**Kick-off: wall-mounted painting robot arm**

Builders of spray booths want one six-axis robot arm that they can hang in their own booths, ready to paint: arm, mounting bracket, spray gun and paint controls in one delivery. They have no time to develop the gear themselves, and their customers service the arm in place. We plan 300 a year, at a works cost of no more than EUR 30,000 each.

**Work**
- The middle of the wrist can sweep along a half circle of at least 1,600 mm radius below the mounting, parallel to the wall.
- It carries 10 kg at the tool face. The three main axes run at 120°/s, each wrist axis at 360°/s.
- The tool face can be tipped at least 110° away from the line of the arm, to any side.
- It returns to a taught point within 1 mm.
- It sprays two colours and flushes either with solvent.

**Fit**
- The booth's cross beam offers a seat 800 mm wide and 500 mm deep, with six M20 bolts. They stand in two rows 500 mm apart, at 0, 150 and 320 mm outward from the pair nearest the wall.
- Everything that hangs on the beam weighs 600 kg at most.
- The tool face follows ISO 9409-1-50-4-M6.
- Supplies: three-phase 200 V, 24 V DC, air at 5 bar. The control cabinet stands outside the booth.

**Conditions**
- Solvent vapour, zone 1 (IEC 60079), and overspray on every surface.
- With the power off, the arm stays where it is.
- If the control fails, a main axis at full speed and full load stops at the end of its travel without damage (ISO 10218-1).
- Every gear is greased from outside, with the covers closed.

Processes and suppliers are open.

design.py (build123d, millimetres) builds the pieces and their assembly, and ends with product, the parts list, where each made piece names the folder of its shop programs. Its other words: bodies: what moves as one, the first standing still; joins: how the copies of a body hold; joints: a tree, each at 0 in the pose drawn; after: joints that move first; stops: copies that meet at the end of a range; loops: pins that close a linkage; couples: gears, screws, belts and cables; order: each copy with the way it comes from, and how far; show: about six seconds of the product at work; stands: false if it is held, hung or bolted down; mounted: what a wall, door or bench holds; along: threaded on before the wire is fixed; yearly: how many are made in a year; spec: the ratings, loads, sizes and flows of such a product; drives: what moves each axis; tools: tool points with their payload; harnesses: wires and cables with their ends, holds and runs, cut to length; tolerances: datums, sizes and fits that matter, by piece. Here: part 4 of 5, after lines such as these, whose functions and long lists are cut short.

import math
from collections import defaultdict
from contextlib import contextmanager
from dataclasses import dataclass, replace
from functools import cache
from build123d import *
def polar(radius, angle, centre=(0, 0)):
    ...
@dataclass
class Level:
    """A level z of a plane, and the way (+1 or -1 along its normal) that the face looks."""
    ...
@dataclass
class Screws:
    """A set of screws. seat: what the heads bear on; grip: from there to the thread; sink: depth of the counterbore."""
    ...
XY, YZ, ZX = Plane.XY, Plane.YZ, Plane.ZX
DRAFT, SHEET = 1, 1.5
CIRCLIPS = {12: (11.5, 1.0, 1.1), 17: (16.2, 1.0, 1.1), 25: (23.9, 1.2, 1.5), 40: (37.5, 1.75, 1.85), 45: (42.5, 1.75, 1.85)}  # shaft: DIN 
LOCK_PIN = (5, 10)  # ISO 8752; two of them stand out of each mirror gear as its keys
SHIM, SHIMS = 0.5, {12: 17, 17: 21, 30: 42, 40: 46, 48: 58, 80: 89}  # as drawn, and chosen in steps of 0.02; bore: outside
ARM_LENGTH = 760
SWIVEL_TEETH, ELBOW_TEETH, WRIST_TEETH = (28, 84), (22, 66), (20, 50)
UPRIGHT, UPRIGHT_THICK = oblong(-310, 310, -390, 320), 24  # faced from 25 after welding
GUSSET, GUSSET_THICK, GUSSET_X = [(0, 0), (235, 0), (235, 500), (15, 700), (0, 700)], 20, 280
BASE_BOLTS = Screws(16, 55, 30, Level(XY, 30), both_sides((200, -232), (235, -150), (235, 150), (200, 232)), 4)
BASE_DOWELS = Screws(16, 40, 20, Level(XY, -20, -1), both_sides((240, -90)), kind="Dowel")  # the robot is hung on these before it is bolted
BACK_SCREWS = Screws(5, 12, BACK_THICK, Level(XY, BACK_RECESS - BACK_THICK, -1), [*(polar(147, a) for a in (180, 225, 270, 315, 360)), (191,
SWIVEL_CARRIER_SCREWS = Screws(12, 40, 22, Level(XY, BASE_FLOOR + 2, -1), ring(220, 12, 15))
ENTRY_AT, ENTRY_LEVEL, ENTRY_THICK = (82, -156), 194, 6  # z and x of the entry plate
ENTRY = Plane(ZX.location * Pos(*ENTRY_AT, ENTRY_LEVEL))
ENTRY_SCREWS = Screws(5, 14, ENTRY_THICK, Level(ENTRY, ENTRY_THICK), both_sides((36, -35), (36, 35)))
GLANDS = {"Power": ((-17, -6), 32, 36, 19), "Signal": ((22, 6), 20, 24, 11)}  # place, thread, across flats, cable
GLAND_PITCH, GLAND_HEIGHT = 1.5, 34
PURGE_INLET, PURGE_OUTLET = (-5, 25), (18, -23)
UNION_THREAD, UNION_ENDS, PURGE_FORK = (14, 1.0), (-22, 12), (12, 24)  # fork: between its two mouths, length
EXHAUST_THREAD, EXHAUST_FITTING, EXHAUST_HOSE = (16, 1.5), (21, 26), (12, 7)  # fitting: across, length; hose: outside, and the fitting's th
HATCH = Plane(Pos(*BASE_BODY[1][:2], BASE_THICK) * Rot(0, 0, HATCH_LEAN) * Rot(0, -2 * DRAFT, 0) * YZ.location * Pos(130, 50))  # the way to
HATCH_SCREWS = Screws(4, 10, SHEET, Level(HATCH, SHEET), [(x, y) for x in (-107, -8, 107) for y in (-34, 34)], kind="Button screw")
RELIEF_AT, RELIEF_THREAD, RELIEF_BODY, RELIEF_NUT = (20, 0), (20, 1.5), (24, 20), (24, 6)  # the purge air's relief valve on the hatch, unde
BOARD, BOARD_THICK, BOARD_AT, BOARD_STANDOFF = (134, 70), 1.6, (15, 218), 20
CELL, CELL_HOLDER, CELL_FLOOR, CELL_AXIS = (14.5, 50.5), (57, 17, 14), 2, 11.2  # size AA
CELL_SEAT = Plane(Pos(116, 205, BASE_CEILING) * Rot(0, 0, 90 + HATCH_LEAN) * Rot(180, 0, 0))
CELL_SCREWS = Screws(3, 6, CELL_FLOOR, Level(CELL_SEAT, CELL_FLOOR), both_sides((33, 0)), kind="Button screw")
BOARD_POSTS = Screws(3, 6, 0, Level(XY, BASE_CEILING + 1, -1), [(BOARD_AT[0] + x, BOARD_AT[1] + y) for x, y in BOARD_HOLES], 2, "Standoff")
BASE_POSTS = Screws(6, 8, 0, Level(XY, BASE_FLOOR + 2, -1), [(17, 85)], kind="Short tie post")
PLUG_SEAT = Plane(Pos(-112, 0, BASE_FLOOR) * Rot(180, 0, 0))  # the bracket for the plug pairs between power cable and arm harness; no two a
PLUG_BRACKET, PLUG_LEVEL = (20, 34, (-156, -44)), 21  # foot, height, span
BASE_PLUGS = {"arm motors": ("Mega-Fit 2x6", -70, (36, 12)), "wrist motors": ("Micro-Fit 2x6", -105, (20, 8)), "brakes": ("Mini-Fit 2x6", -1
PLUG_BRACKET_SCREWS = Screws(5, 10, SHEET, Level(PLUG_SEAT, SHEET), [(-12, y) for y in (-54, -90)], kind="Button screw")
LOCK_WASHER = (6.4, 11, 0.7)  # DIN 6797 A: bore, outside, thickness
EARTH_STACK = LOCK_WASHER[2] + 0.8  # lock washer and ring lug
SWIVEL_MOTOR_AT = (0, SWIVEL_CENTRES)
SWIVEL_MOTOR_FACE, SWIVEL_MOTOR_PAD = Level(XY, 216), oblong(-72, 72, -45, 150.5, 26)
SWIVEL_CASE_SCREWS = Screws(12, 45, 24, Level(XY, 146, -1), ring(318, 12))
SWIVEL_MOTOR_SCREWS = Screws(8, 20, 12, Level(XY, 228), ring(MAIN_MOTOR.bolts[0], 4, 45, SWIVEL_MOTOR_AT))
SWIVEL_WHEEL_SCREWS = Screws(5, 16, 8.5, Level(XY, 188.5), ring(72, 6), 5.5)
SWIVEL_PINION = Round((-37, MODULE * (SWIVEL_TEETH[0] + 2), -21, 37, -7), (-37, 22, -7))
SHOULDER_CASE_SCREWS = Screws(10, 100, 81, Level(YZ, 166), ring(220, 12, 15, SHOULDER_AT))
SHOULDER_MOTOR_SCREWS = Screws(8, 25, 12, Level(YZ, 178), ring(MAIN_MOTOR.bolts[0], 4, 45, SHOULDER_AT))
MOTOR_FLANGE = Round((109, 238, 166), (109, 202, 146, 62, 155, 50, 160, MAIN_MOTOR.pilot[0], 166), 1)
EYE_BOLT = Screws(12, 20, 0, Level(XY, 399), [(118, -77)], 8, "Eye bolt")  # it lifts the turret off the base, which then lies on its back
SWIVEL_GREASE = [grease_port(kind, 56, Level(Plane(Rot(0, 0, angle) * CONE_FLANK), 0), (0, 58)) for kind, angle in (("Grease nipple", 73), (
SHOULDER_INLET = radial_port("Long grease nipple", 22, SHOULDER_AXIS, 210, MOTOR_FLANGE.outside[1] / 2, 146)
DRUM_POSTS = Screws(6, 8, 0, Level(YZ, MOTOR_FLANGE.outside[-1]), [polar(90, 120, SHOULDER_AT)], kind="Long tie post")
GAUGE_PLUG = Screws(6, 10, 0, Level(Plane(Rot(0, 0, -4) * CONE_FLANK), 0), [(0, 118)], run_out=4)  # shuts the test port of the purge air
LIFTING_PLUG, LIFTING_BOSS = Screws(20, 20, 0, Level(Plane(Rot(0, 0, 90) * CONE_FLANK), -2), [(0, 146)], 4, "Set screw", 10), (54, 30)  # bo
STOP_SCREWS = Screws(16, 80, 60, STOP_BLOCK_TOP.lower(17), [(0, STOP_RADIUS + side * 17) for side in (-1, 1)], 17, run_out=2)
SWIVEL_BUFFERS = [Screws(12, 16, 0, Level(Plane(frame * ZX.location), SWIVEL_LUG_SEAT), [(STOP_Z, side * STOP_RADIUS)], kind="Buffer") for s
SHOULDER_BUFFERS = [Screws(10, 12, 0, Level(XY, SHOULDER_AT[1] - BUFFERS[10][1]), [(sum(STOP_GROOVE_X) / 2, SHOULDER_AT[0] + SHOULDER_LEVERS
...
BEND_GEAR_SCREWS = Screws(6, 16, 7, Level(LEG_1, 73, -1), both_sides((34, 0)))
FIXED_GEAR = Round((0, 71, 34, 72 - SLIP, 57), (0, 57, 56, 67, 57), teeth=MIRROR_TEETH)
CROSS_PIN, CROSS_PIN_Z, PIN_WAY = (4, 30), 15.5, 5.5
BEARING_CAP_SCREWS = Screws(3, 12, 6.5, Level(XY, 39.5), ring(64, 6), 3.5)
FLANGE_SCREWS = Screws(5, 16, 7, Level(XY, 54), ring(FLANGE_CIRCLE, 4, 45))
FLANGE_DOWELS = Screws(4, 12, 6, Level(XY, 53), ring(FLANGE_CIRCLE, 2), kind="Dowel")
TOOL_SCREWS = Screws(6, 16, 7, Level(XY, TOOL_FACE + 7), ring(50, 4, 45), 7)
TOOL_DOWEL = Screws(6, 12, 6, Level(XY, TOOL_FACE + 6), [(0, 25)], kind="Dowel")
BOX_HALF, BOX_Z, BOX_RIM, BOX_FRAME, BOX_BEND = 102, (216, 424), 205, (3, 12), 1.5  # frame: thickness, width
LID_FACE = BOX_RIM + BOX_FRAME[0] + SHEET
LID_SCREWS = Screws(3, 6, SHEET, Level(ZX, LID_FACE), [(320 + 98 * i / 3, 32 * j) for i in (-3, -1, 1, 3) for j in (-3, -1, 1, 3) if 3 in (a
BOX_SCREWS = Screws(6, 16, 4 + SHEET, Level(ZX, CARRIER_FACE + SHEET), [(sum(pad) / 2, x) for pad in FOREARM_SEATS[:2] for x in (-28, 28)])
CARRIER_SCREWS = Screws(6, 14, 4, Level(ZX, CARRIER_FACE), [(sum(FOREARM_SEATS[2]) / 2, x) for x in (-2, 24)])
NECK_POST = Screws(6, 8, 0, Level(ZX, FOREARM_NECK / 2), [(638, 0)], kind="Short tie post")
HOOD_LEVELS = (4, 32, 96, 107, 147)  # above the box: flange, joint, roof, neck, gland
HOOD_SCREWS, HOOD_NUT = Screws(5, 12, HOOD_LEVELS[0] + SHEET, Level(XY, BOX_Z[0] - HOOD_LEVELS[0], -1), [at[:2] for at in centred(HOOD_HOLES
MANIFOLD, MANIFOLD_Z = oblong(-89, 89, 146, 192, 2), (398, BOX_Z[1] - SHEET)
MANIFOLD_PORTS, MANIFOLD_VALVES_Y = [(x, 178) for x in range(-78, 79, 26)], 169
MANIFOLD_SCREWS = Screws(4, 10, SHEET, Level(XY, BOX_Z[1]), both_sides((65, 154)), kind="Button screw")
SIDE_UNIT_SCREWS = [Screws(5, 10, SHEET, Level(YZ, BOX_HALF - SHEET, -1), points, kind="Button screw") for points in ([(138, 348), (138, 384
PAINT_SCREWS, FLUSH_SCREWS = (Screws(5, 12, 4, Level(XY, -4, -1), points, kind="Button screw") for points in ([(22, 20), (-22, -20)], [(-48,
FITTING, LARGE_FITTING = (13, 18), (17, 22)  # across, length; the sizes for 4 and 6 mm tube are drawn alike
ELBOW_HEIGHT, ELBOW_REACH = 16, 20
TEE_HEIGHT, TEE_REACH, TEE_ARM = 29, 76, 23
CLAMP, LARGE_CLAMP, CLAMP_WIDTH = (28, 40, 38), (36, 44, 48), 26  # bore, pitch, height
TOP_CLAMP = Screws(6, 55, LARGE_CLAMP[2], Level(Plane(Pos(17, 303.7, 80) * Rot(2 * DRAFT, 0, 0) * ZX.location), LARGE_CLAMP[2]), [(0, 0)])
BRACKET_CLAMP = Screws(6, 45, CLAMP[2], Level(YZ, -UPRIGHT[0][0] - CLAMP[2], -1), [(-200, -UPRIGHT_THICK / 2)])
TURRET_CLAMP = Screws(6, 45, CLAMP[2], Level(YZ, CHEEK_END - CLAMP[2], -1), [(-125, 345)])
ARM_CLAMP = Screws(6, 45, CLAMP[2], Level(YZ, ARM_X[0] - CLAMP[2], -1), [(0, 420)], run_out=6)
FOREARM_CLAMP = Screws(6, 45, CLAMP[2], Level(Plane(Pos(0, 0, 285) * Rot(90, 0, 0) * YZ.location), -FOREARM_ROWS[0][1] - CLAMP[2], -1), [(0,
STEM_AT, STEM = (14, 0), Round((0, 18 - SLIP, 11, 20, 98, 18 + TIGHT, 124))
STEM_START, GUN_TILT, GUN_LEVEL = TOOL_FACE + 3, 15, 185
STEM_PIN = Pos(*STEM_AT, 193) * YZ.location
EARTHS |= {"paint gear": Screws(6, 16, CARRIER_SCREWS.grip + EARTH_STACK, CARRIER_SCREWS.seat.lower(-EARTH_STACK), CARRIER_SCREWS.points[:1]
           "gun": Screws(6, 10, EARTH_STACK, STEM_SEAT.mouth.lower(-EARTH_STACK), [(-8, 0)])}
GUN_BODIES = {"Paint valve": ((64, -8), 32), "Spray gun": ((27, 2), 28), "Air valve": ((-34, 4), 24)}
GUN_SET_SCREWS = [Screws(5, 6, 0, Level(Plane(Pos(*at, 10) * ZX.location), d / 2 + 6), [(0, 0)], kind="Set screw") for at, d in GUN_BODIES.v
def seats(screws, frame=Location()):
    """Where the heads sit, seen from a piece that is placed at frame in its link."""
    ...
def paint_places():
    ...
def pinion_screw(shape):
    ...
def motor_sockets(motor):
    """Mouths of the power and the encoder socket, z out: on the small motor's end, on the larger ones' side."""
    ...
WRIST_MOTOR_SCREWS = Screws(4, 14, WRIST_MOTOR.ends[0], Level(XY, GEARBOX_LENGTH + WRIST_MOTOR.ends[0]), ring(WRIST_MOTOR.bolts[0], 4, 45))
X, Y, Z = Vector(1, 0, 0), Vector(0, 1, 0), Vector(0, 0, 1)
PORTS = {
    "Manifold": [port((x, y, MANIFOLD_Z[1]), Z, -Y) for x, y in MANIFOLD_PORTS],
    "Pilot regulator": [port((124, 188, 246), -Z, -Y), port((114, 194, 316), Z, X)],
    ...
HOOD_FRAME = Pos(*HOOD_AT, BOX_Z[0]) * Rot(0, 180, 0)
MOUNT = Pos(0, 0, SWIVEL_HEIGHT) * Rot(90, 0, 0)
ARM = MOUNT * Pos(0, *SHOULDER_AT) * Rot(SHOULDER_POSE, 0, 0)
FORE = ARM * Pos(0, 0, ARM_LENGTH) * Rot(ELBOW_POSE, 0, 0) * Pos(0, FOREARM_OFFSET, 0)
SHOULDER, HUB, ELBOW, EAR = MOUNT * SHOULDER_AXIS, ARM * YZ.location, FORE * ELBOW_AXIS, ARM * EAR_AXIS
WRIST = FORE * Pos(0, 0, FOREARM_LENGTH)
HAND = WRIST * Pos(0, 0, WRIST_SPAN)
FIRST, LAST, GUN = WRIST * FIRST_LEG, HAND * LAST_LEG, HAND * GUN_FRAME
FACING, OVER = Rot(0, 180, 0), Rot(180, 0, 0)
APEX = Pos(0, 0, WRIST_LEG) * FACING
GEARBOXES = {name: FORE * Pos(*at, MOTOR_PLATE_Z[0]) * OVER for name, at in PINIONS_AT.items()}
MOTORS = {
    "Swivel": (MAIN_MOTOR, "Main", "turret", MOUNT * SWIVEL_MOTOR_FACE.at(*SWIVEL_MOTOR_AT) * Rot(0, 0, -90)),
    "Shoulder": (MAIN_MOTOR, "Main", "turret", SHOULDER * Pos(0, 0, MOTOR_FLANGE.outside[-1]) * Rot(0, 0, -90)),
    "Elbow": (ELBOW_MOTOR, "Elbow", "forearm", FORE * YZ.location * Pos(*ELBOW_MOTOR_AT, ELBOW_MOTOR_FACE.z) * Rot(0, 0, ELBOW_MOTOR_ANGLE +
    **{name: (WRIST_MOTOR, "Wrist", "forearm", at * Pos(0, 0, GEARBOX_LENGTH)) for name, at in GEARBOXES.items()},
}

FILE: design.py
BEARINGS = {  # bore, outside, width; grams
    "Bearing 6801": ((12, 21, 5), 6), "Bearing 7201": (IDLER_BEARING, 36), "Bearing 6805": ((25, 37, 7), 22), "Bearing 6809": ((45, 58, 7), 40),
    "Bearing 6803": ((17, 26, 5), 8), "Bearing 6003": ((17, 35, 10), 39), "Bearing 6808": ((40, 52, 7), 33), "Bearing 6811": ((55, 72, 9), 83), "Bearing 6908": ((40, 62, 12), 112),
    "Roll bearing": ((80, 120, 16), 700), "Bend bearing": ((80, 96, 8), 110), "Mirror bearing": ((60, 76, 8), 90), "Twist bearing": ((30, 55, 10), 120),
}
SEALS = {"Shaft seal": (45, 62, 8), "Shoulder seal": (200, 230, 15), "Roll seal": (90, 110, 10), "Bend seal": (85, 91, 4), "Mirror seal": (65, 71, 4), "Twist seal": (40, 52, 7)}
POSTS = {"Standoff": (5.5, BOARD_STANDOFF), "Short tie post": (10, 30), "Long tie post": (10, 70)}  # across flats, height

# Every cover and motor flange is bedded in liquid gasket, and every screw, ring nut and retainer is set in thread locker, which also seals
# the holes that run through a wall; neither is drawn. The ball bearings round the gear room have rubber seals, which are not drawn either
PLACES, BODIES, JOINS, STEPS, FASTENERS, FITTINGS, LUGS, TIES = defaultdict(list), defaultdict(list, base=[]), [], [[]], {}, {}, {}, {}


def up(place, way=1):
    return Plane(place).z_dir * way


def lift(place, z):
    return place * Pos(0, 0, z)


def put(way, travel, *items):
    """One step of the order: items (piece, body, place) come in together from that way. Gives their names."""
    names = []
    for piece, body, place in items:
        PLACES[piece].append(place)
        names.append(f"{piece}-{len(PLACES[piece])}")
        BODIES[body].append(names[-1])
    STEPS[-1].append({"put": names, "from": way, "travel": travel})
    return names


@contextmanager
def bench(name, way, travel):
    """What is put inside is built aside, then comes in as one."""
    STEPS.append([])
    yield
    steps = STEPS.pop()
    STEPS[-1] += [{"group": name, "steps": steps}, {"put": ["@" + name], "from": way, "travel": travel}]


def screw_in(screws, body, link, singly=0):
    """singly: where there is little room, how far each screw comes along its axis, one after the other."""
    name = f"{screws.kind} {'' if screws.kind == 'Dowel' else 'M'}{screws.size}x{screws.length}"
    FASTENERS[name] = screws
    places = [lift(link * at, -screws.length * (screws.kind == "Dowel")) for at in seats(screws)]
    batches = [[at] for at in places] if singly else [places]
    return [copy for batch in batches for copy in put(up(places[0]), singly or screws.length + screws.sink + 5, *((name, body, at) for at in batch))]


def fit_dowels(dowels, body, link, into):
    JOINS.extend([dowel, into, "press"] for dowel in screw_in(dowels, body, link))


def press_in(piece, body, place, into, way, travel):
    JOINS.append([*put(way, travel, (piece, body, place)), into, "press"])


def bond_in(piece, body, place, into, way, travel):
    JOINS.append([*put(way, travel, (piece, body, place)), into, "glue"])  # retaining compound


def fit_keys(gear, body, leg, z, inside):
    """Drives two pins into a mirror gear from opposite sides, just short of a circle of that diameter."""
    for angle in (0, 180):
        place = lift(lift(leg, z) * Rot(0, 0, angle) * ZX.location, (inside + LOCK_PIN[1]) / 2 + 0.1)
        press_in("Lock pin", body, place, gear, up(place), 30)


def fit_shim(shaft, body, frame, z, way):
    put(up(frame, way), 70, (f"Shim {shaft}", body, lift(frame, z)))


def fit_earth(name, link, body=None):
    place = link * seats(EARTHS[name])[0]
    put(up(place), 20, ("Lock washer", body or name, lift(place, -EARTH_STACK)))
    LUGS[name] = (*screw_in(EARTHS[name], body or name, link), lift(place, LOCK_WASHER[2] - EARTH_STACK))


def fit_posts(name, screws, body, link, count=1):
    """Tie posts, each screwed into the one before. Keeps the last one's name, and gives its free end."""
    height = POSTS[screws.kind][1]
    for k in range(count):
        TIES[name], = screw_in(replace(screws, seat=screws.seat.lower(-k * height)), body, link)
    return lift(link * seats(screws)[0], count * height)


def fit_bearing(name, outer, inner, place, way, travel=40, seat=()):
    """seat: the copy that holds the outer ring, and how."""
    rings = put(up(place, way), travel, (name + " outer", outer, place), (name + " inner", inner, place))
    if seat:
        JOINS.append([rings[0], *seat])


def fit_pin(body, frame):
    place = lift(frame, CROSS_PIN_Z) * YZ.location
    press_in("Spring pin", body, place, f"Twist bevel-{len(PLACES['Twist bevel'])}", up(place), 50)


def in_mesh(teeth, angle):
    """How a pinion is turned that stands at this angle round its wheel."""
    return Rot(0, 0, angle + 180 + (180 + angle * teeth[1]) / teeth[0])


def fit_motor(axis, rotor, travel=220):
    motor, size, body, place = MOTORS[axis]
    put(up(place), travel, *((f"{size} motor {part}", body, place) for part in ("stator", "brake", "encoder")), (f"{size} motor rotor", f"{axis.lower()} rotor", rotor))


def fit_ports(unit, body, frame, *kinds):
    """Screws fittings into the last copy of a unit, and keeps their mouths for the hoses."""
    for k, (at, kind) in enumerate(zip(PORTS[unit], kinds)):
        at *= Rot(0, 0, 180 * ((unit, len(PLACES[unit]), k) == ("Paint regulator", 2, 0)))  # both paint outlets look inward
        mouth = Pos(ELBOW_REACH, 0, ELBOW_HEIGHT) * YZ.location if "elbow" in kind.lower() else Pos(0, 0, (LARGE_FITTING if "Large" in kind else FITTING)[1])
        FITTINGS[f"{unit}-{len(PLACES[unit])}", k] = (*put(up(frame * at), 12, (kind, body, frame * at)), frame * at * mouth)


def fit_clamp(screws, body, link):
    place = link * seats(screws)[0]
    put(up(place), 30, ("Large twin clamp" if screws is TOP_CLAMP else "Twin clamp", body, place))
    screw_in(screws, body, link)

def build_swivel():
    out, entry = up(MOUNT), MOUNT * ENTRY.location
    put(out, 100, ("Base", "base", MOUNT))
    press_in("Shaft seal", "base", lift(MOUNT, 61), "Base-1", out, 100)
    with bench("turret", out, 120):
        put(out, 100, ("Turret", "turret", MOUNT))
        bond_in("Swivel tube", "turret", MOUNT, "Turret-1", -out, 100)
        with bench("swivel reducer", -out, 180):
            put(out, 100, ("Swivel reducer case", "turret", MOUNT), ("Swivel reducer carrier", "base", MOUNT), ("Swivel reducer input", "swivel input", MOUNT))
            put(out, 30, ("Swivel wheel", "swivel input", MOUNT))
            screw_in(SWIVEL_WHEEL_SCREWS, "swivel input", MOUNT)
        screw_in(SWIVEL_CASE_SCREWS, "turret", MOUNT)
    screw_in(SWIVEL_CARRIER_SCREWS, "base", MOUNT)
    rotor = MOUNT * SWIVEL_MOTOR_FACE.at(*SWIVEL_MOTOR_AT) * in_mesh(SWIVEL_TEETH, 90)
    with bench("swivel motor", out, 260):
        fit_motor("Swivel", rotor)
        put(-out, 40, ("Swivel pinion", "swivel rotor", rotor))
        screw_in(pinion_screw(SWIVEL_PINION), "swivel rotor", rotor)
    for screws in (SWIVEL_MOTOR_SCREWS, EYE_BOLT, *SWIVEL_GREASE, GAUGE_PLUG, LIFTING_PLUG, *SWIVEL_BUFFERS, *SHOULDER_BUFFERS):
        screw_in(screws, "turret", MOUNT)
    fit_posts("turret", TURRET_POSTS, "turret", MOUNT, 2)
    fit_posts("cheek", CHEEK_POSTS, "turret", MOUNT)
    put(out, 50, ("Stop block", "base", MOUNT))
    screw_in(STOP_SCREWS, "base", MOUNT)
    fit_earth("supply", MOUNT, "base")
    fit_earth("base", MOUNT)
    fit_earth("turret", MOUNT)
    put(-out, 130, ("Cell holder", "base", MOUNT * CELL_SEAT.location))
    fit_posts("base", BASE_POSTS, "base", MOUNT)
    put(-out, 60, ("Plug bracket", "base", MOUNT * PLUG_SEAT.location))
    for screws in (CELL_SCREWS, PLUG_BRACKET_SCREWS, BOARD_POSTS):
        screw_in(screws, "base", MOUNT)
    JOINS.append([*put(-out, 30, ("Backup cell", "base", lift(MOUNT * CELL_SEAT.location, CELL_AXIS) * YZ.location)), "Cell holder-1", "snap"])
    board = BOARD_POSTS.seat.lower(-BOARD_STANDOFF)
    put(-out, 130, ("Junction board", "base", MOUNT * board.at(*BOARD_AT)))
    screw_in(Screws(3, 6, BOARD_THICK, board.lower(-BOARD_THICK), BOARD_POSTS.points, kind="Button screw"), "base", MOUNT)
    with bench("entry", up(entry), 40):
        put(up(entry), 30, ("Entry plate", "base", entry))
        for piece, at in (*((f"{name} gland", gland[0]) for name, gland in GLANDS.items()), ("Bulkhead union", PURGE_INLET), ("Exhaust fitting", PURGE_OUTLET)):
            put(up(entry), 40, (piece, "base", entry * Pos(*at, ENTRY_THICK)))
        press_in("Purge fork", "base", lift(PLACES["Bulkhead union"][0], UNION_ENDS[0]) * FACING, "Bulkhead union-1", up(entry, -1), 20)
    screw_in(ENTRY_SCREWS, "base", MOUNT)


def build_shoulder():
    press_in("Shoulder seal", "turret", lift(SHOULDER, -111), "Turret-1", -X, 140)
    put(up(ARM), 330, ("Lower arm", "lower arm", ARM))
    put(X, 180, ("Shoulder reducer case", "turret", SHOULDER), ("Shoulder reducer carrier", "lower arm", HUB), ("Shoulder reducer input", "shoulder rotor", SHOULDER))
    with bench("motor flange", X, 100):
        put(X, 60, ("Motor flange", "turret", SHOULDER))
        press_in("Shaft seal", "turret", lift(SHOULDER, 155) * FACING, "Motor flange-1", -X, 60)
    screw_in(SHOULDER_CASE_SCREWS, "turret", MOUNT)
    screw_in(SHOULDER_INLET, "turret", MOUNT, 40)
    screw_in(SHOULDER_CARRIER_SCREWS, "lower arm", ARM)
    fit_earth("lower arm", ARM)
    fit_motor("Shoulder", lift(SHOULDER, MOTOR_FLANGE.outside[-1]), 80)
    screw_in(SHOULDER_MOTOR_SCREWS, "turret", MOUNT)
    put(X, 12, ("Purge tee", "turret", fit_posts("drum", DRUM_POSTS, "turret", MOUNT, 2) * Rot(0, 0, 15)))
    put(-X, 140, ("Cable sleeve", "lower arm", HUB))
    for screws in (SLEEVE_SCREWS, *ELBOW_BUFFERS, SHOULDER_OUTLET, ELBOW_OUTLET):
        screw_in(screws, "lower arm", ARM)


def build_elbow():
    rotor = FORE * YZ.location * Pos(*ELBOW_MOTOR_AT, ELBOW_MOTOR_FACE.z) * in_mesh(ELBOW_TEETH, ELBOW_MOTOR_ANGLE) * OVER
    with bench("elbow", -X, 220):
        put(X, 100, ("Elbow housing", "forearm", FORE))
        bond_in("Elbow tube", "forearm", ELBOW, "Elbow housing-1", X, 120)
        with bench("elbow reducer", X, 110):
            put(X, 100, ("Elbow reducer case", "forearm", ELBOW), ("Elbow reducer carrier", "lower arm", EAR), ("Elbow reducer input", "elbow input", ELBOW))
            put(-X, 30, ("Elbow wheel", "elbow input", ELBOW))
            screw_in(ELBOW_WHEEL_SCREWS, "elbow input", FORE)
        screw_in(ELBOW_CASE_SCREWS, "forearm", FORE)
        fit_posts("pod", POD_POSTS, "forearm", FORE, 2)
        for screws in (ELBOW_INLET, *GEAR_ROOM_GREASE):
            screw_in(screws, "forearm", FORE)
        fit_earth("forearm", FORE)
        with bench("elbow motor", -X, 170):
            fit_motor("Elbow", rotor)
            put(X, 40, ("Elbow pinion", "elbow rotor", rotor))
            screw_in(pinion_screw(ELBOW_PINION), "elbow rotor", rotor)
        screw_in(ELBOW_MOTOR_SCREWS, "forearm", FORE)
    screw_in(ELBOW_CARRIER_SCREWS, "lower arm", ARM)


def fit_idler(carrier, body, leg):
    start, end = IDLER_SPAN
    fit_bearing("Bearing 7201", carrier, body, lift(leg, start), -1)
    fit_bearing("Bearing 7201", carrier, body, lift(leg, end - IDLER_BEARING[2]), 1)
    fit_shim(12, body, leg, end, 1)  # sets the mesh of the two idlers
    put(up(leg), 90, ("Idler", body, leg * APEX))
    fit_shim(12, body, leg, start - SHIM, -1)  # takes up the end play
    put(up(leg, -1), 40, ("Twist bevel", body, leg))
    fit_pin(body, leg)


def fit_oblique_bearing(name, shell, leg, k):
    start, end = RETAINERS[k].outside[0], RETAINERS[k].outside[-1]
    bond_in(f"{name} sleeve", shell, leg, f"{shell.capitalize()}-1", up(leg), 50)
    with bench(f"{name.lower()} retainer", up(leg), 50):
        retainer, = put(up(leg), 20, (f"{name} retainer", "middle shell", leg))
        press_in(f"{name} seal", "middle shell", lift(leg, start), retainer, up(leg, -1), 20)
    fit_bearing(f"{name} bearing", "middle shell", shell, lift(leg, end), 1)
    put(up(leg), 30, (f"{name} nut", shell, leg))


def build_hand():
    down = up(HAND)
    put(down, 50, ("End shell", "end shell", HAND))
    with bench("spindle", down, 50):
        put(down, 30, ("Twist spindle", "flange", HAND))
        fit_shim(30, "flange", HAND, 21 - SHIM, 1)
        fit_bearing("Twist bearing", "end shell", "flange", lift(HAND, 21), 1)
        bond_in("Twist sleeve", "flange", HAND, "Twist spindle-1", down, 30)
    put(down, 30, ("Bearing cap", "end shell", HAND))
    screw_in(BEARING_CAP_SCREWS, "end shell", HAND)
    press_in("Twist seal", "end shell", lift(HAND, 43) * FACING, "Bearing cap-1", down, 20)
    put(down, 20, ("Tool flange", "flange", HAND))
    fit_dowels(FLANGE_DOWELS, "flange", HAND, "Twist spindle-1")
    screw_in(FLANGE_SCREWS, "flange", HAND)
    fit_oblique_bearing("Mirror", "end shell", LAST, 1)
    with bench("end gear", up(LAST), 50):
        bond_in("End gear", "end shell", LAST * APEX, "End shell-1", up(LAST), 50)
        fit_shim(48, "end shell", LAST, END_SPIGOT[-1], -1)
        fit_keys("End gear-1", "end shell", LAST, GEAR_PIN_Z[1], END_SPIGOT[-2] - 2 * LOCK_PIN[1] - 2)
        fit_idler("end shell", "second idler", LAST)


def fit_input_bevel(piece, body, carrier, bearing, z, seat=()):
    """The bend bevel or the twist quill, with its front bearing at that distance from the apex."""
    back, (shaft, outside, width) = WRIST * FACING, BEARINGS[bearing][0]
    put(up(back), 50, (piece, body, back))
    fit_shim(shaft, body, back, z - SHIM, 1)
    fit_bearing(bearing, carrier, body, lift(back, z), 1, 60, seat)
    fit_shim(shaft, body, back, z + width, 1)
    JOINS.append([*put(up(back), 60, (f"Circlip {shaft}", body, lift(back, z + width + SHIM))), f"{piece}-1", "snap"])


def build_wrist():
    down = up(WRIST)
    put(down, 50, ("Wrist adapter", "forearm", FORE))
    press_in("Roll seal", "forearm", lift(FORE, ADAPTER.outside[-1]) * FACING, "Wrist adapter-1", down, 30)
    fit_bearing("Roll bearing", "forearm", "roll shell", lift(WRIST, ROLL_NECK[0]), -1)
    with bench("roll shell", down, 60):
        put(down, 60, ("Roll shell", "roll shell", WRIST))
        bond_in("Roll sleeve", "roll shell", WRIST, "Roll shell-1", -down, 40)
        fit_shim(80, "roll shell", WRIST, SEAL_SLEEVES["Roll"].outside[0] - SHIM, -1)  # sets the inner ring just proud of the neck, so that the roll hub clamps it
    fit_oblique_bearing("Bend", "roll shell", FIRST, 0)
    fit_bearing("Bearing 6811", "roll shell", "middle shell", lift(FIRST, 19), 1)
    with bench("fixed gear", up(FIRST), 40):
        bond_in("Fixed gear", "roll shell", FIRST * APEX, "Roll shell-1", up(FIRST), 40)
        fit_keys("Fixed gear-1", "roll shell", FIRST, GEAR_PIN_Z[0], FIXED_GEAR.inside[1])
    with bench("middle shell", up(FIRST), 90):
        put(down, 50, ("Middle shell", "middle shell", WRIST))
        with bench("bend gear", up(FIRST, -1), 90):
            put(down, 50, ("Bend gear", "middle shell", FIRST))
            fit_idler("middle shell", "first idler", FIRST)
        screw_in(BEND_GEAR_SCREWS, "middle shell", WRIST)
    with bench("hand", up(LAST, -1), 100):
        build_hand()
    with bench("input bevels", -down, 70):
        fit_input_bevel("Bend bevel", "bend tube", "roll shell", "Bearing 6908", 31)
        fit_bearing("Bearing 6803", "bend tube", "twist shaft", lift(WRIST * FACING, 48), -1, 60, ("Bend bevel-1", "glue"))
        with bench("twist quill", down, 60):
            fit_input_bevel("Twist quill", "twist shaft", "bend tube", "Bearing 6003", QUILL_SEAT[0], ("Bend bevel-1", "glue"))
    with bench("roll hub", -down, 60):
        put(down, 50, ("Roll hub", "roll shell", FORE))
        fit_bearing("Bearing 6808", "roll shell", "bend tube", lift(FORE, ROLL_HUB.inside[4]), 1, seat=("Roll hub-1", "glue"))
    screw_in(ROLL_HUB_SCREWS, "roll shell", FORE)
    for plug in (WRIST_PLUG, WRIST_VENT):
        screw_in(plug, "middle shell", WRIST)


def build_shafts():
    down = up(FORE)
    carriers = (("Forearm", "forearm"), ("Roll tube", "roll shell"), ("Bend tube", "bend tube"), ("Twist shaft", "twist shaft"))
    bearings = (("Bearing 6809", FOREARM_TOP.z), ("Bearing 6805", ROLL_TUBE.outside[0]), ("Bearing 6801", BEND_TUBE.outside[0]))
    for axis, (carrier, outer), (shaft, body), (bearing, level) in zip(WRIST_SHAFTS, carriers, carriers[1:], bearings):
        seat, z = WRIST_SHAFTS[axis]
        fit_bearing(bearing, outer, body, lift(FORE, level), -1, seat=(f"{carrier}-1", "glue"))
        put(down, 560, (shaft, body, FORE))
        put(-down, 100, (f"{axis} wheel", body if axis == "Roll" else f"{axis.lower()} wheel", lift(FORE, z)))
        put(-down, 80, (f"Circlip {seat}", body, lift(FORE, z - CIRCLIPS[seat][1])))


def pinion_place(axis):
    return FORE * Pos(PINIONS_AT[axis]) * in_mesh(WRIST_TEETH, WRIST_DRIVES[axis])


def fit_wrist_drive(axis):
    """Without its motor the pinion turns freely, and finds its way through the wheels that lie above its own."""
    down, plate, gearbox, pinion = up(FORE), FORE * PLATE_FRAMES[axis], GEARBOXES[axis], f"{axis.lower()} pinion"
    with bench(f"{axis.lower()} drive", -down, 230):
        put(-down, 60, ("Gearbox case", "forearm", gearbox), ("Gearbox output", pinion, lift(pinion_place(axis), MOTOR_PLATE_Z[0]) * OVER), ("Gearbox input", f"{axis.lower()} rotor", gearbox))
        put(down, 40, (f"{axis} pinion", pinion, pinion_place(axis)))
        screw_in(pinion_screw(WRIST_PINIONS[axis]), pinion, pinion_place(axis))
        put(down, 110, ("Motor plate", "forearm", plate))
        screw_in(GEARBOX_SCREWS, "forearm", plate)
    screw_in(DRIVE_SCREWS, "forearm", plate)


def build_forearm():
    down = up(FORE)
    with bench("forearm", down, 120):
        put(down, 50, ("Forearm", "forearm", FORE))
        for axis in WRIST_DRIVES:
            fit_bearing("Bearing 6805", "forearm", f"{axis.lower()} pinion", lift(pinion_place(axis), FOREARM_TOP.z), -1, seat=("Forearm-1", "press"))
        build_shafts()
    fit_dowels(FOREARM_DOWELS, "forearm", FORE, "Elbow housing-1")
    screw_in(FOREARM_SCREWS, "forearm", FORE)
    put(-down, 12, ("Purge tee", "forearm", fit_posts("plate", PLATE_POSTS, "forearm", FORE) * Rot(0, 0, -60)))
    for axis in WRIST_DRIVES:
        fit_wrist_drive(axis)
    for axis, at in GEARBOXES.items():
        fit_motor(axis, MOTORS[axis][3], 40)
        screw_in(WRIST_MOTOR_SCREWS, "forearm", at)
    with bench("wrist", down, 90):
        build_wrist()
    screw_in(ADAPTER_SCREWS, "forearm", FORE, 35)


def close_covers():
    for piece, body, link, screws in (("Swivel cover", "turret", MOUNT, SWIVEL_COVER_SCREWS), ("Drum cover", "turret", MOUNT, DRUM_SCREWS),
                                      ("Cable cover", "turret", MOUNT, CABLE_COVER_SCREWS), ("Arm cover", "lower arm", ARM, ARM_COVER_SCREWS), ("Elbow cap", "lower arm", ARM, CAP_SCREWS),
                                      ("Pod cover", "forearm", FORE, POD_SCREWS), ("Top cover", "forearm", FORE, TOP_COVER_SCREWS)):
        put(up(link * screws.seat.at()), 170 if piece in ("Drum cover", "Top cover") else 50, (piece, body, link))
        screw_in(screws, body, link, 70 * (piece == "Swivel cover"))
    screw_in(ARM_SIDE_SCREWS, "lower arm", ARM)
    put(X, 20, ("Side cover", "forearm", FORE * SIDE_HOLE.mouth.at()))
    screw_in(SIDE_SCREWS, "forearm", FORE)
    screw_in(HOUSING_PLUG, "forearm", FORE)
    put(up(FORE * RATING_SEAT.location), 20, ("Rating plate", "forearm", FORE * RATING_SEAT.location))
    screw_in(RATING_SCREWS, "forearm", FORE)
    hatch = MOUNT * HATCH.location
    with bench("hatch", up(hatch), 20):
        put(up(hatch), 20, ("Hatch", "base", hatch))
        put(up(hatch), 20, ("Relief valve", "base", hatch * Pos(*RELIEF_AT, SHEET)))
        put(up(hatch, -1), 20, ("Relief nut", "base", hatch * Pos(RELIEF_AT) * OVER))
    screw_in(HATCH_SCREWS, "base", MOUNT)


def build_bracket():
    floor = UPRIGHT[0][1]
    with bench("bracket", up(MOUNT, -1), 200):
        put(Z, 50, ("Foot", "base", MOUNT * Pos(0, floor, 0) * Rot(90, 0, 0)))
        put(Z, 50, ("Upright", "base", MOUNT))
        gussets = put(Y, 50, *(("Gusset", "base", MOUNT * Pos(x, floor, -UPRIGHT_THICK) * Rot(0, 90, 0)) for x in (GUSSET_X, -GUSSET_X - GUSSET_THICK)))
        fit_dowels(BASE_DOWELS, "base", MOUNT, "Upright-1")
    JOINS.extend([["Upright-1", "Foot-1", "weld"], *([gusset, other, "weld"] for gusset in gussets for other in ("Upright-1", "Foot-1"))])  # MAG fillets
    screw_in(BASE_BOLTS, "base", MOUNT, 65)


def build_paint_gear():
    front, down, flat = Plane(FORE).y_dir, up(FORE), FORE * ZX.location
    with bench("paint regulators", front, 30):
        put(front, 20, ("Carrier plate", "forearm", flat))
        for at in (FORE * place for place in paint_places()):
            put(front, 70, ("Flush valve", "forearm", at), *((f"Paint regulator{part}", "forearm", at) for part in ("", " ring", " cap")))
            screw_in(FLUSH_SCREWS, "forearm", at)
            fit_ports("Flush valve", "forearm", at, "Straight fitting", "Brass elbow")
            screw_in(PAINT_SCREWS, "forearm", at)
            fit_ports("Paint regulator", "forearm", at, "Paint elbow", "Brass elbow")
            fit_ports("Paint regulator cap", "forearm", at, "Elbow fitting")
    fit_earth("paint gear", FORE, "forearm")
    fit_posts("carrier", replace(CARRIER_SCREWS, points=CARRIER_SCREWS.points[1:], kind="Short tie post"), "forearm", FORE)
    fit_posts("neck", NECK_POST, "forearm", FORE)
    with bench("valve box", front, 40):
        put(front, 20, ("Valve box", "forearm", FORE))
        put(front, 20, ("Box frame", "forearm", lift(flat, BOX_RIM)))
        JOINS.append(["Box frame-1", "Valve box-1", "weld"])  # TIG
        put(X, 20, *((f"Air regulator{part}", "forearm", FORE) for part in ("", " ring", " dome")))
        screw_in(SIDE_UNIT_SCREWS[0], "forearm", FORE, 30)
        fit_ports("Air regulator", "forearm", FORE, "Large fitting", "Straight fitting")
        put(X, 20, ("Pilot regulator", "forearm", FORE))
        screw_in(SIDE_UNIT_SCREWS[1], "forearm", FORE, 30)
        fit_ports("Pilot regulator", "forearm", FORE, "Air tee", "Straight fitting")
        fit_ports("Air regulator dome", "forearm", FORE, "Elbow fitting")
        hood = FORE * HOOD_FRAME
        put(-down, 20, *((piece, "forearm", hood) for piece in ("Hood base", "Hood", "Hood gland", "Hood lever")), ("Hood lever", "forearm", hood * Rot(0, 0, 180)))
        screw_in(HOOD_SCREWS, "forearm", FORE, 110)
        nuts = put(front, 100, *(("Nut M5", "forearm", lift(FORE * at, -HOOD_SCREWS.grip) * OVER) for at in seats(HOOD_SCREWS)))
        STEPS[-1][-1] = {"put": nuts, "path": [down * 40, front * 100]}
    screw_in(BOX_SCREWS, "forearm", FORE, 150)
    put(front, 80, ("Manifold", "forearm", FORE))
    STEPS[-1][-1] = {"put": ["Manifold-1"], "path": [-down * 20, front * 80]}
    screw_in(MANIFOLD_SCREWS, "forearm", FORE)
    fit_ports("Manifold", "forearm", FORE, *["Elbow fitting"] * len(MANIFOLD_PORTS))
    put(front, 20, ("Box lid", "forearm", lift(flat, LID_FACE - SHEET)))
    screw_in(LID_SCREWS, "forearm", FORE)


def build_gun():
    down, spray = up(HAND), up(GUN)
    fit_dowels(TOOL_DOWEL, "flange", HAND, "Tool flange-1")
    with bench("gun stem", down, 20):
        put(down, 20, ("Gun mount", "flange", HAND))
        JOINS.append([*put(down, 20, ("Gun stem", "flange", HAND * Pos(*STEM_AT, STEM_START))), "Gun mount-1", "weld"])  # TIG
        press_in("Gun clamp", "flange", GUN, "Gun stem-1", down, 50)
        press_in("Spring pin", "flange", HAND * STEM_PIN, "Gun clamp-1", up(HAND * STEM_PIN), 50)
    screw_in(TOOL_SCREWS, "flange", HAND, 28)
    fit_earth("gun", HAND, "flange")
    fittings = {"Paint valve": ("Paint fitting", "Paint elbow", "Paint elbow"), "Spray gun": ("Brass elbow", "Elbow fitting", "Elbow fitting"), "Air valve": ("Elbow fitting", "Straight fitting")}
    for (unit, (at, diameter)), screws in zip(GUN_BODIES.items(), GUN_SET_SCREWS):
        parts = (unit, "Gun air cap", "Gun nozzle") if unit == "Spray gun" else (unit,)
        put(spray, 90, *((piece, "flange", GUN * Pos(at)) for piece in parts))
        screw_in(screws, "flange", GUN)
        fit_ports(unit, "flange", GUN * Pos(at), *fittings[unit])


def dress():
    for screws, body, link in ((TOP_CLAMP, "base", MOUNT), (BRACKET_CLAMP, "base", MOUNT), (TURRET_CLAMP, "turret", MOUNT), (ARM_CLAMP, "lower arm", ARM), (FOREARM_CLAMP, "forearm", FORE)):
        fit_clamp(screws, body, link)


build_swivel()
build_shoulder()
press_in("Shaft seal", "lower arm", lift(EAR, 116) * FACING, "Lower arm-1", -X, 30)
build_elbow()
build_forearm()
LAST_INSIDE = STEPS[0][-1]["put"][0]  # the harness is pulled in after this screw
close_covers()
build_bracket()
build_paint_gear()
build_gun()
dress()
LAST_CLAMP = STEPS[0][-1]["put"][0]  # the cables from the cabinet are plugged in after this screw, through the upright's window
put(up(MOUNT, -1), 50, ("Back plate", "base", MOUNT))
screw_in(BACK_SCREWS, "base", MOUNT)

# ======================================================================== cables and hoses
# The controller stands in its own cabinet outside the booth. It holds the fuses of every supply, the six servo amplifiers, the brake relays,
# the valves' barriers and the stop circuit, which cuts the amplifiers and lets the brakes fall in; the purge air's pressure switch is part of that circuit.
#   200 V three-phase, 16 A to swivel and shoulder, 7 A to the elbow, 2.8 A to each wrist motor: power cable, plug pairs in the base, arm harness
#   24 V, up to 0.8 A to each brake: the same way
#   24 V, 0.15 A to the converter on the junction board: signal cable, which loses 0.2 V in 20 m
#   5 V, 0.6 A from there to the encoders, 4.85 V at the least at the wrist motors: arm harness. Their data pairs go through the board to the signal cable
#   3.6 V, 0.12 mA to the encoders while the cabinet is off: backup cell, resistor and diode on the junction board, arm harness
#   24 V, 0.25 A to the six pilot valves: valve cable, hood, manifold
#   earth: power cable, then to each motor and from earth screw to earth screw in base, turret, lower arm and elbow housing; from the forearm,
#     which is bolted to that, to the bare carrier plate and by a wire to the gun. The screens end in the two glands and on the board's standoffs
# Purge air, 60 l/min, goes through two tubes in the arm harness to the dead ends, behind the shoulder motor and at the wrist motors. It flows back
# through the hollow links, and leaves the base by a wider tube, which holds back 0.035 bar at 10 m. If that is blocked, the relief valve opens at 0.05 bar.
# The arm harness is tied with each axis in the middle of its travel, and its wires lie loose where they twist.
# Each paint regulator has a paint hose and, at its flush valve, a solvent hose. The one whose pilot is on feeds the gun through the shuttle valve.
MOTOR_WIRES = {  # plug; size and amps of the phases, and of the brake
    "Main": ("Mega-Fit 2x3", "AWG12", 16, "AWG16", 0.8), "Elbow": ("Mini-Fit 2x3", "AWG16", 7, "AWG22", 0.5), "Wrist": ("Micro-Fit 2x3", "AWG22", 2.8, "AWG22", 0.3)}
COLOURS = ("red", "black", "orange", "brown", "blue", "white", "yellow")
EARTH_WIRE = "AWG12 green-yellow PTFE flex 600 V"


def encoder_nets(k):
    return ["+5V", "GND", "BAT", "GND", f"A{k}", f"B{k}", "SCREEN"]


SIGNAL_NETS = ["+24V", "GND", *(name for k in range(1, 7) for name in encoder_nets(k)[4:6]), "+24V", "GND"]


def way(link, *points):
    return [(link * Pos(point)).position for point in points]


def heading(link, direction):
    return ((link * Pos(direction)).position - link.position).normalized()


def hold(link, at, along, **by):
    return {**by, "at": way(link, at)[0], "along": heading(link, along)}


def tied(*via, cover="ties"):
    return {"via": list(via), "cover": cover}


def end(on, by, mouth, **more):
    return {"on": on, "by": by, "at": mouth.position, "out": up(mouth), "row": Plane(mouth).x_dir, **more}


def lug(name, link, out):
    screw, place = LUGS[name]
    return {"on": screw, "by": "ring M6", "at": place.position, "out": heading(link, out), "row": up(place)}


def base_plugs(side, **more):
    """One half of each plug pair between the power cable and the arm harness."""
    face = Level(YZ, SHEET * (side - 1) / 2, side)
    return {name: end("Plug bracket-1", plug, PLACES["Plug bracket"][0] * face.at(y, PLUG_LEVEL), row=heading(MOUNT, Y), **more) for name, (plug, y, window) in BASE_PLUGS.items()}


def motor_cores():
    """Net, pin in the base, pin at the motor, wire and amps of each core."""
    cores, pins = [], defaultdict(int)
    for k, (motor, size, body, place) in enumerate(MOTORS.values(), 1):
        plug, gauge, amps, brake_gauge, brake = MOTOR_WIRES[size]
        pair = "wrist motors" if size == "Wrist" else "arm motors"
        rows = [(f"U{k}", pair, gauge, "red", amps), (f"V{k}", pair, gauge, "white", amps), (f"W{k}", pair, gauge, "black", amps), ("PE", pair, gauge, "green-yellow", 0),
                (f"BRAKE{k}", "brakes", brake_gauge, "orange", brake), ("0V", "brakes", brake_gauge, "blue", brake)]
        for pin, (net, name, awg, colour, load) in enumerate(rows, 1):
            pins[name] += 1
            cores.append([net, f"{name}.{pins[name]}", f"M{k}.{pin}", f"{awg} {colour} PTFE flex 600 V", load])
    return cores


def arm_harness():
    ends = {f"{name} earth": lug(name, *lead) for name, lead in {"base": (MOUNT, polar(1, 100)), "turret": (MOUNT, -Y), "lower arm": (ARM, Z), "forearm": (FORE, Y)}.items()}
    chain = [f"{name}.1" for name in ends]
    wires = [["PE", start, stop, EARTH_WIRE, 0] for start, stop in zip(chain, chain[1:])] + motor_cores()
    ends |= base_plugs(1)
    cables = []
    for k, name in enumerate(("drum", "wrist")):
        ends[f"{name} purge"] = end("Purge fork-1", "fitting", PLACES["Purge fork"][0] * Pos((k - 0.5) * PURGE_FORK[0], 0, PURGE_FORK[1]))
        ends[f"{name} mouth"] = end(f"Purge tee-{k + 1}", "fitting", PLACES["Purge tee"][k] * Pos(ELBOW_REACH, 0, ELBOW_HEIGHT) * YZ.location)
        cables.append(hose(f"{name} purge", f"{name} mouth", 6))
    for k, (motor, size, body, place) in enumerate(MOTORS.values(), 1):
        copy, (power, encoder) = PLACES[f"{size} motor stator"].index(place) + 1, motor_sockets(motor)
        ends[f"J{k}"] = {"board": "Junction board-1", "ref": f"J{k}", "keyed": "numbered sleeves"}
        ends[f"M{k}"] = end(f"{size} motor {'encoder' if size == 'Wrist' else 'brake'}-{copy}", MOTOR_WIRES[size][0], place * power, keyed="numbered sleeves")
        ends[f"E{k}"] = end(f"{size} motor encoder-{copy}", "DF11 2x4", place * encoder, keyed="numbered sleeves")
        cables.append({"kind": "6x0.14 screened twisted-pair robot cable", "d": 4.5, "from": f"J{k}", "to": f"E{k}",
                       "cores": [[net, str(pin), str(pin), COLOURS[pin - 1], 0.1] for pin, net in enumerate(encoder_nets(k), 1)]})
    holds = {
        "base fan": hold(MOUNT, (0, 125, 28), -Y),
        "base post": hold(MOUNT, (0, 85, 28), -Y, tie=TIES["base"]),
        "turret post": hold(MOUNT, (0, -15, 335), Z, tie=TIES["turret"]),
        "turret fan": hold(MOUNT, (0, -15, 362), Z),
        "cheek post": hold(MOUNT, (-137, -127, 348), (0, -4, 1), tie=TIES["cheek"]),
        "lower bridge": hold(ARM, (-28, 0, TIE_BRIDGES[0]), Z, tie="Lower arm-1"),
        "upper bridge": hold(ARM, (-28, 0, TIE_BRIDGES[1]), Z, tie="Lower arm-1"),
        "pod post": hold(FORE, (-120, -129, -26), (0, 5, 3), tie=TIES["pod"]),
        "pod fan": hold(FORE, (-110, -102, -9), (4, 5, 3)),
        "plate post": hold(FORE, (-33, -32, 46), Y, tie=TIES["plate"]),
        "wrist fan": hold(FORE, (-18, -28, -94), -Z),
    }
    to_drum = way(MOUNT, (25, -30, 398), (70, -58, 362), (120, -95, 335), (165, -135, 340), (200, -165, 368))
    runs = [
        ["base fan", 120, *way(MOUNT, (-24, 146, 30), (-46, 116, 42)), "base earth"],
        *([f"{name} purge", 220, *way(MOUNT, (-118, 128, z), (-85, 150, z - 15), (-40, 178, 32)), "base fan"] for name, z in (("drum", 80), ("wrist", 68))),
        ["turret fan", 240, *way(MOUNT, (-20, -32, 385), (-45, -55, 340), (-50, -62, 255)), "turret earth"],
        ["lower arm earth", 175, *way(ARM, (0, 8, 62), (-22, 14, 100), (-27, 4, 140)), "lower bridge"],
        ["forearm earth", 170, *way(FORE, (-18, -160, -58), (-90, -160, -50)), "pod post"],
        ["turret fan", 590, *to_drum, *way(MOUNT, (245, -172, 425), (295, -182, 480)), "drum mouth"],
        ["pod fan", 105, *way(FORE, (-60, -72, 12)), "wrist mouth"],
        *(tied(name, length, *way(MOUNT, (-62, y, 22), (-28, 160, 24)), "base fan") for name, length, y in zip(BASE_PLUGS, (180, 155, 140), (126, 130, 138))),
        *([f"J{k}", length, "base fan"] for k, length in enumerate((150, 145, 140, 135, 140, 145), 1)),
        ["base fan", 40, "base post", 398, *way(MOUNT, (0, 32, 24), (0, 0, 62), (0, 0, 216)), "turret post", 27, "turret fan"],
        tied("turret fan", 250, *way(MOUNT, (-22, -32, 400), (-58, -55, 368), (-105, -63, 338)), "cheek post"),
        ["cheek post", 392, *way(MOUNT, (-137, -190, 370), (-110, -255, 415)), *way(ARM, (-60, 0, 0), (-30, 0, 50)), "lower bridge"],
        tied("lower bridge", 311, "upper bridge"),
        ["upper bridge", 675, *way(ARM, (15, 0, 585), (85, 0, 620), (130, 0, 646), (138, 0, 720), (110, 0, ARM_LENGTH), (-50, 0, ARM_LENGTH)), *way(FORE, (-105, -172, -26)), "pod post", 34, "pod fan"],
        tied("pod fan", 130, *way(FORE, (-55, -72, 22)), "plate post", 158, *way(FORE, (-12, -10, 15)), "wrist fan"),
        *(tied("turret fan", length, *way(MOUNT, (30, -22, 398), (72, -15, 340), (82, 10, 285), (80, 50, 268)), plug) for plug, length in (("M1", 320), ("E1", 355))),
        *(tied("turret fan", length, *to_drum, *way(MOUNT, (235, -188, 410)), plug) for plug, length in (("M2", 440), ("E2", 455))),
        *(tied("pod fan", length, *way(FORE, (-65, -85, -2), (-22, -100, -10), (-12, -140, -25), (-20, -205, 15), (-35, -185, 65)), plug) for plug, length in (("M3", 365), ("E3", 385))),
        *(["wrist fan", length, plug] for plug, length in (("M4", 90), ("E4", 135), ("M5", 105), ("E5", 165), ("M6", 90), ("E6", 130))),
    ]
    return {"name": "Arm", "after": LAST_INSIDE, "ends": ends, "holds": holds, "runs": runs, "wires": wires, "cables": cables}


def cell_leads():
    tail = PLACES["Cell holder"][0] * Level(YZ, -CELL_HOLDER[0] / 2, -1).at(0, CELL_HOLDER[2] / 2)
    return {"name": "Cell", "after": LAST_INSIDE, "ends": {"holder": end("Cell holder-1", "lead", tail, pitch=4), "J8": {"board": "Junction board-1", "ref": "J8"}},
            "runs": [tied("holder", 130, *way(MOUNT, (110, 172, 80), (70, 192, 72)), "J8", cover="twisted")],
            "wires": [[net, f"holder.{pin}", f"J8.{pin}", f"AWG24 {COLOURS[pin - 1]}", 0.03] for pin, net in enumerate(("CELL", "GND"), 1)]}


def clamped(k, side, sense=1, name="Twin clamp", size=CLAMP):
    """One of the two bores of a twin clamp."""
    return hold(PLACES[name][k - 1], (side * size[1] / 2, 0, -size[2] / 2), Y * sense, by=f"{name}-{k}")


def open_end(at, out, link=MOUNT):
    return {"by": "open", "at": way(link, at)[0], "out": heading(link, out)}


def base_cable(name, k, cover, rise, length):
    """A cable from the cabinet over the top of the base, in a conduit, and in through its gland. rise: its way from the gland to the clamp."""
    gland, z = PLACES[f"{name} gland"][0], ENTRY_AT[0] + 40 * k - 60
    holds = {"top": clamped(1, 2 * k - 3, 1, "Large twin clamp", LARGE_CLAMP), "gland": hold(gland, (0, 0, GLAND_HEIGHT / 2), Z, by=f"{name} gland-1"), "cuff": hold(gland, (0, 0, GLAND_HEIGHT + 8), Z)}
    arch = way(MOUNT * Pos(40 - 20 * k, 24 - 12 * k, z), (125, 319), (210, 271), (282, 126), (341, -65), (381, -252), (408, -350))
    return {"name": f"{name} cable", "after": LAST_CLAMP, "ends": {"cabinet": open_end((470 - 20 * k, -397, z), (-0.3, 1, 0))}, "holds": holds,
            "runs": [["gland", GLAND_HEIGHT / 2 + 8, "cuff"], tied("cuff", *rise, "top", length, *arch, "cabinet", cover=cover)]}


def power_cable():
    cable = base_cable("Power", 1, "conduit 27", [246, *way(MOUNT, (-138, 322, 63), (-70, 344, 62))], 955)
    jacket = lift(PLACES["Power gland"][0], -24) * FACING
    cable["ends"] |= {name: plug | {"mates": f"Arm.{name}"} for name, plug in base_plugs(-1, fitted_in_place=True).items()}
    cable["ends"] |= {"jacket": {"by": "strip", "at": jacket.position, "along": up(jacket)}, "earth": lug("supply", MOUNT, -X) | {"fitted_in_place": True}}
    cable["runs"] += [["jacket", 24 + GLAND_HEIGHT / 2, "gland"], ["jacket", 230, *way(MOUNT, (-172, 90, 40), (-132, 38, 26)), "earth"],
                      *(["jacket", length, *way(MOUNT, (-160, y, 36)), name] for name, length, y in zip(BASE_PLUGS, (145, 118, 90), (82, 117, 147)))]
    cores = [*motor_cores(), ["PE", "earth.1", None, EARTH_WIRE, 0]]
    return cable | {"wires": [[net, f"jacket.{k}", pin, wire, amps] for k, (net, pin, _, wire, amps) in enumerate(cores, 1)],
                    "cables": [{"kind": "screened motor power cable, PTFE cores", "d": GLANDS["Power"][3], "from": "cabinet", "to": "jacket",
                                "cores": [[net, str(k), str(k), " ".join(wire.split()[1::-1]), amps] for k, (net, _, _, wire, amps) in enumerate(cores, 1)]}]}


def signal_cable():
    """Both purge air tubes share its conduit."""
    cable = base_cable("Signal", 2, "grey conduit 27", [86, "fork", 150], 930)
    cable["ends"] |= {"J7": {"board": "Junction board-1", "ref": "J7", "fitted_in_place": True}, "inlet": end("Bulkhead union-1", "fitting", lift(PLACES["Bulkhead union"][0], UNION_ENDS[1])),
                      "outlet": end("Exhaust fitting-1", "fitting", lift(PLACES["Exhaust fitting"][0], EXHAUST_FITTING[1]))}
    cable["holds"]["fork"] = hold(MOUNT, (-128, 322, 102), (1, 1, 0))
    cable["runs"] += [["inlet", 120, "fork"], ["outlet", 119, "fork"], ["J7", 360, *way(MOUNT, (-10, 240, 35), (-55, 205, 50), (-85, 160, 90), (-125, 130, 102)), "gland"]]
    colours = {"+": "red", "G": "black", "A": "blue", "B": "white"}
    return cable | {"cables": [{"kind": "16x0.25 screened twisted-pair cable", "d": GLANDS["Signal"][3], "from": "cabinet", "to": "J7",
                                "cores": [[net, str(pin), str(pin), colours[net[0]], 0.1] for pin, net in enumerate(SIGNAL_NETS, 1)]}, hose("cabinet", "inlet", 6), hose("outlet", "cabinet", EXHAUST_HOSE[0]) | {"kind": "black PA air hose, 10 bore"}]}


def mouth(unit, k):
    fitting, place = FITTINGS[unit, k]
    return end(fitting, "fitting", place)


def tee_mouth(side):
    return end("Air tee-1", "fitting", PLACES["Air tee"][0] * Pos(TEE_REACH, 0, TEE_HEIGHT + side * TEE_ARM) * Rot(0, 90 - 90 * side, 0))


def hose(start, stop, diameter, paint=False):
    return {"kind": "light blue PTFE paint hose" if paint else "black PU air hose", "d": diameter, "from": start, "to": stop}


def single_hose(name, start, stop, diameter, length, *points):
    return {"name": name, "ends": {"a": start, "b": stop}, "runs": [["a", length, *way(FORE, *points), "b"]], "cables": [hose("a", "b", diameter)]}


def dress_pack(side, lengths):
    """A conduit from the booth past bracket, turret and lower arm to the forearm: its open end, its clamps and its run."""
    holds = {"bracket": clamped(1, side), "turret": clamped(2, side), "arm": clamped(3, side), "forearm": clamped(4, -side, -1)}
    lane, apart = MOUNT * Pos(0, -side * CLAMP[1] / 2, 0), MOUNT * Pos(-14 * side, -12 * side, -10 * side)
    run = ["booth", lengths[0], *way(lane, (-345, -245, -110 + 20 * side)), "bracket",
           lengths[1], *way(lane, (-350, -215, 70), (-470, -255, 100), (-485, -270, 195), (-345, -220, 228), (-205, -145, 262)), "turret",
           lengths[2], *way(lane, (-184, -150, 430), (-190, -270, 520), (-160, -320, 620), (-105, -240, 725)), "arm",
           lengths[3], *way(apart, (-100, -205, 915), (-125, -330, 930), (-125, -480, 905), (-115, -590, 980), (-100, -545, 1100)), "forearm"]
    return open_end((-430, -397, -140 + 20 * side), (0.6, 1, 0)), holds, run


def valve_cable():
    booth, holds, run = dress_pack(-1, (320, 740, 680, 830))
    gland = end("Hood base-1", "heavy-duty", lift(FORE * HOOD_FRAME, HOOD_LEVELS[-1]), drawn="Hood gland-1")
    bow = way(FORE, (-150, 70, 202), (-163, 90, 148), (-148, 115, 77), (-105, 140, 15), (-50, 155, -5), (-10, 162, 24))
    return {"name": "Valve cable", "ends": {"booth": booth, "hood": gland}, "holds": holds, "runs": [tied(*run, 512, *bow, "hood", cover="conduit 21")],
            "cables": [{"kind": "7x0.25 robot cable", "d": 6, "from": "booth", "to": "hood", "amps": 0.25}]}


def valve_wires():
    socket = FORE * Pos(MANIFOLD_PORTS[-1][0], MANIFOLD_VALVES_Y, MANIFOLD_Z[0] - 6) * Rot(0, 0, 90) * OVER
    return {"name": "Valves", "after": "Manifold-1", "ends": {"hood": end("Hood base-1", "screw", lift(FORE * HOOD_FRAME, -6) * FACING, pitch=6), "manifold": end("Manifold-1", "D-sub 9", socket)},
            "runs": [tied("hood", 170, "manifold")],
            "wires": [[f"VALVE{pin}" if pin < 7 else "0V", f"hood.{pin}", f"manifold.{pin}", f"AWG24 {COLOURS[pin - 1]}", 0.25] for pin in range(1, 8)]}


def supply_hoses():
    booth, holds, run = dress_pack(1, (275, 740, 680, 830))
    paint = {f"{unit} {k}": mouth(f"{unit}-{k}", 1) for k in (1, 2) for unit in ("Paint regulator", "Flush valve")}
    holds |= {"fan": hold(FORE, (-95, 42, 301), (-1, 2, -0.5)), "cuff": hold(FORE, (57, 122, 27), (5, 0, 3))}
    bow = way(FORE, (-140, 70, 285), (-185, 55, 225), (-206, 60, 180), (-217, 70, 108), (-191, 85, 39), (-141, 100, -5), (-69, 112, -16), (1, 120, 4))
    behind = way(FORE, (-85, 76, 322), (0, 76, 325), (95, 76, 335))
    return {"name": "Air and paint", "ends": {"booth": booth, "tee": tee_mouth(1), **paint}, "holds": holds,
            "runs": [tied(*run, 44, "fan", 575, *bow, "cuff", cover="conduit 21"), ["cuff", 200, *way(FORE, (105, 120, 75), (124, 113, 135)), "tee"],
                     ["fan", 440, *behind, *way(FORE, (135, 76, 375), (146, 78, 420), (130, 86, 475)), "Paint regulator 1"],
                     ["fan", 390, *behind, *way(FORE, (122, 78, 375), (126, 88, 418)), "Flush valve 1"],
                     ["fan", 285, *way(FORE, (-115, 70, 350), (-112, 95, 430), (-60, 96, 450), (-28, 94, 485)), "Paint regulator 2"],
                     ["fan", 260, *way(FORE, (-118, 76, 350), (-114, 104, 420), (-55, 108, 436)), "Flush valve 2"]],
            "cables": [hose("booth", "tee", 10), *(hose("booth", name, 6, True) for name in paint)]}


def gun_hoses():
    ends = {"air": mouth("Air regulator-1", 1), "pilot": mouth("Manifold-1", 3), "right": mouth("Paint regulator-1", 0), "left": mouth("Paint regulator-2", 0),
            "needle valve": mouth("Air valve-1", 0), "trigger": mouth("Spray gun-1", 1), "first colour": mouth("Paint valve-1", 0), "second colour": mouth("Paint valve-1", 1),
            "plate earth": lug("paint gear", FORE, Z), "gun earth": lug("gun", HAND, -X)}
    holds = {"post": hold(FORE, (13, 110, 536), Z, tie=TIES["carrier"]), "neck": hold(FORE, (-12, 99, NECK_POST.points[0][0]), (-0.3, 0.25, 1), tie=TIES["neck"]),
             "stem": hold(HAND, (*polar(17, 110, STEM_AT), 112), Z, tie="Gun stem-1")}
    runs = [["air", 220, *way(FORE, (105, 135, 456), (40, 112, 462)), "post"], ["pilot", 125, "post"], tied("post", 109, "neck", cover="spiral"), ["right", 78, "neck"], ["left", 96, "neck"],
            ["plate earth", 100, "neck"], ["stem", 70, "gun earth"],
            tied("neck", 570, *way(FORE, (-62, 150, 720), (-110, 145, 790), (-105, 120, 835), (-40, 80, 860)), "stem", cover="spiral"),
            ["stem", 88, "needle valve"], ["stem", 58, "trigger"], ["stem", 96, "first colour"], ["stem", 98, "second colour"]]
    return {"name": "Gun hoses", "ends": ends, "holds": holds, "runs": runs, "wires": [["PE", "plate earth.1", "gun earth.1", "AWG16 green-yellow PTFE flex", 0]],
            "cables": [hose("air", "needle valve", 6), hose("pilot", "trigger", 4), hose("right", "first colour", 4, True), hose("left", "second colour", 4, True)]}
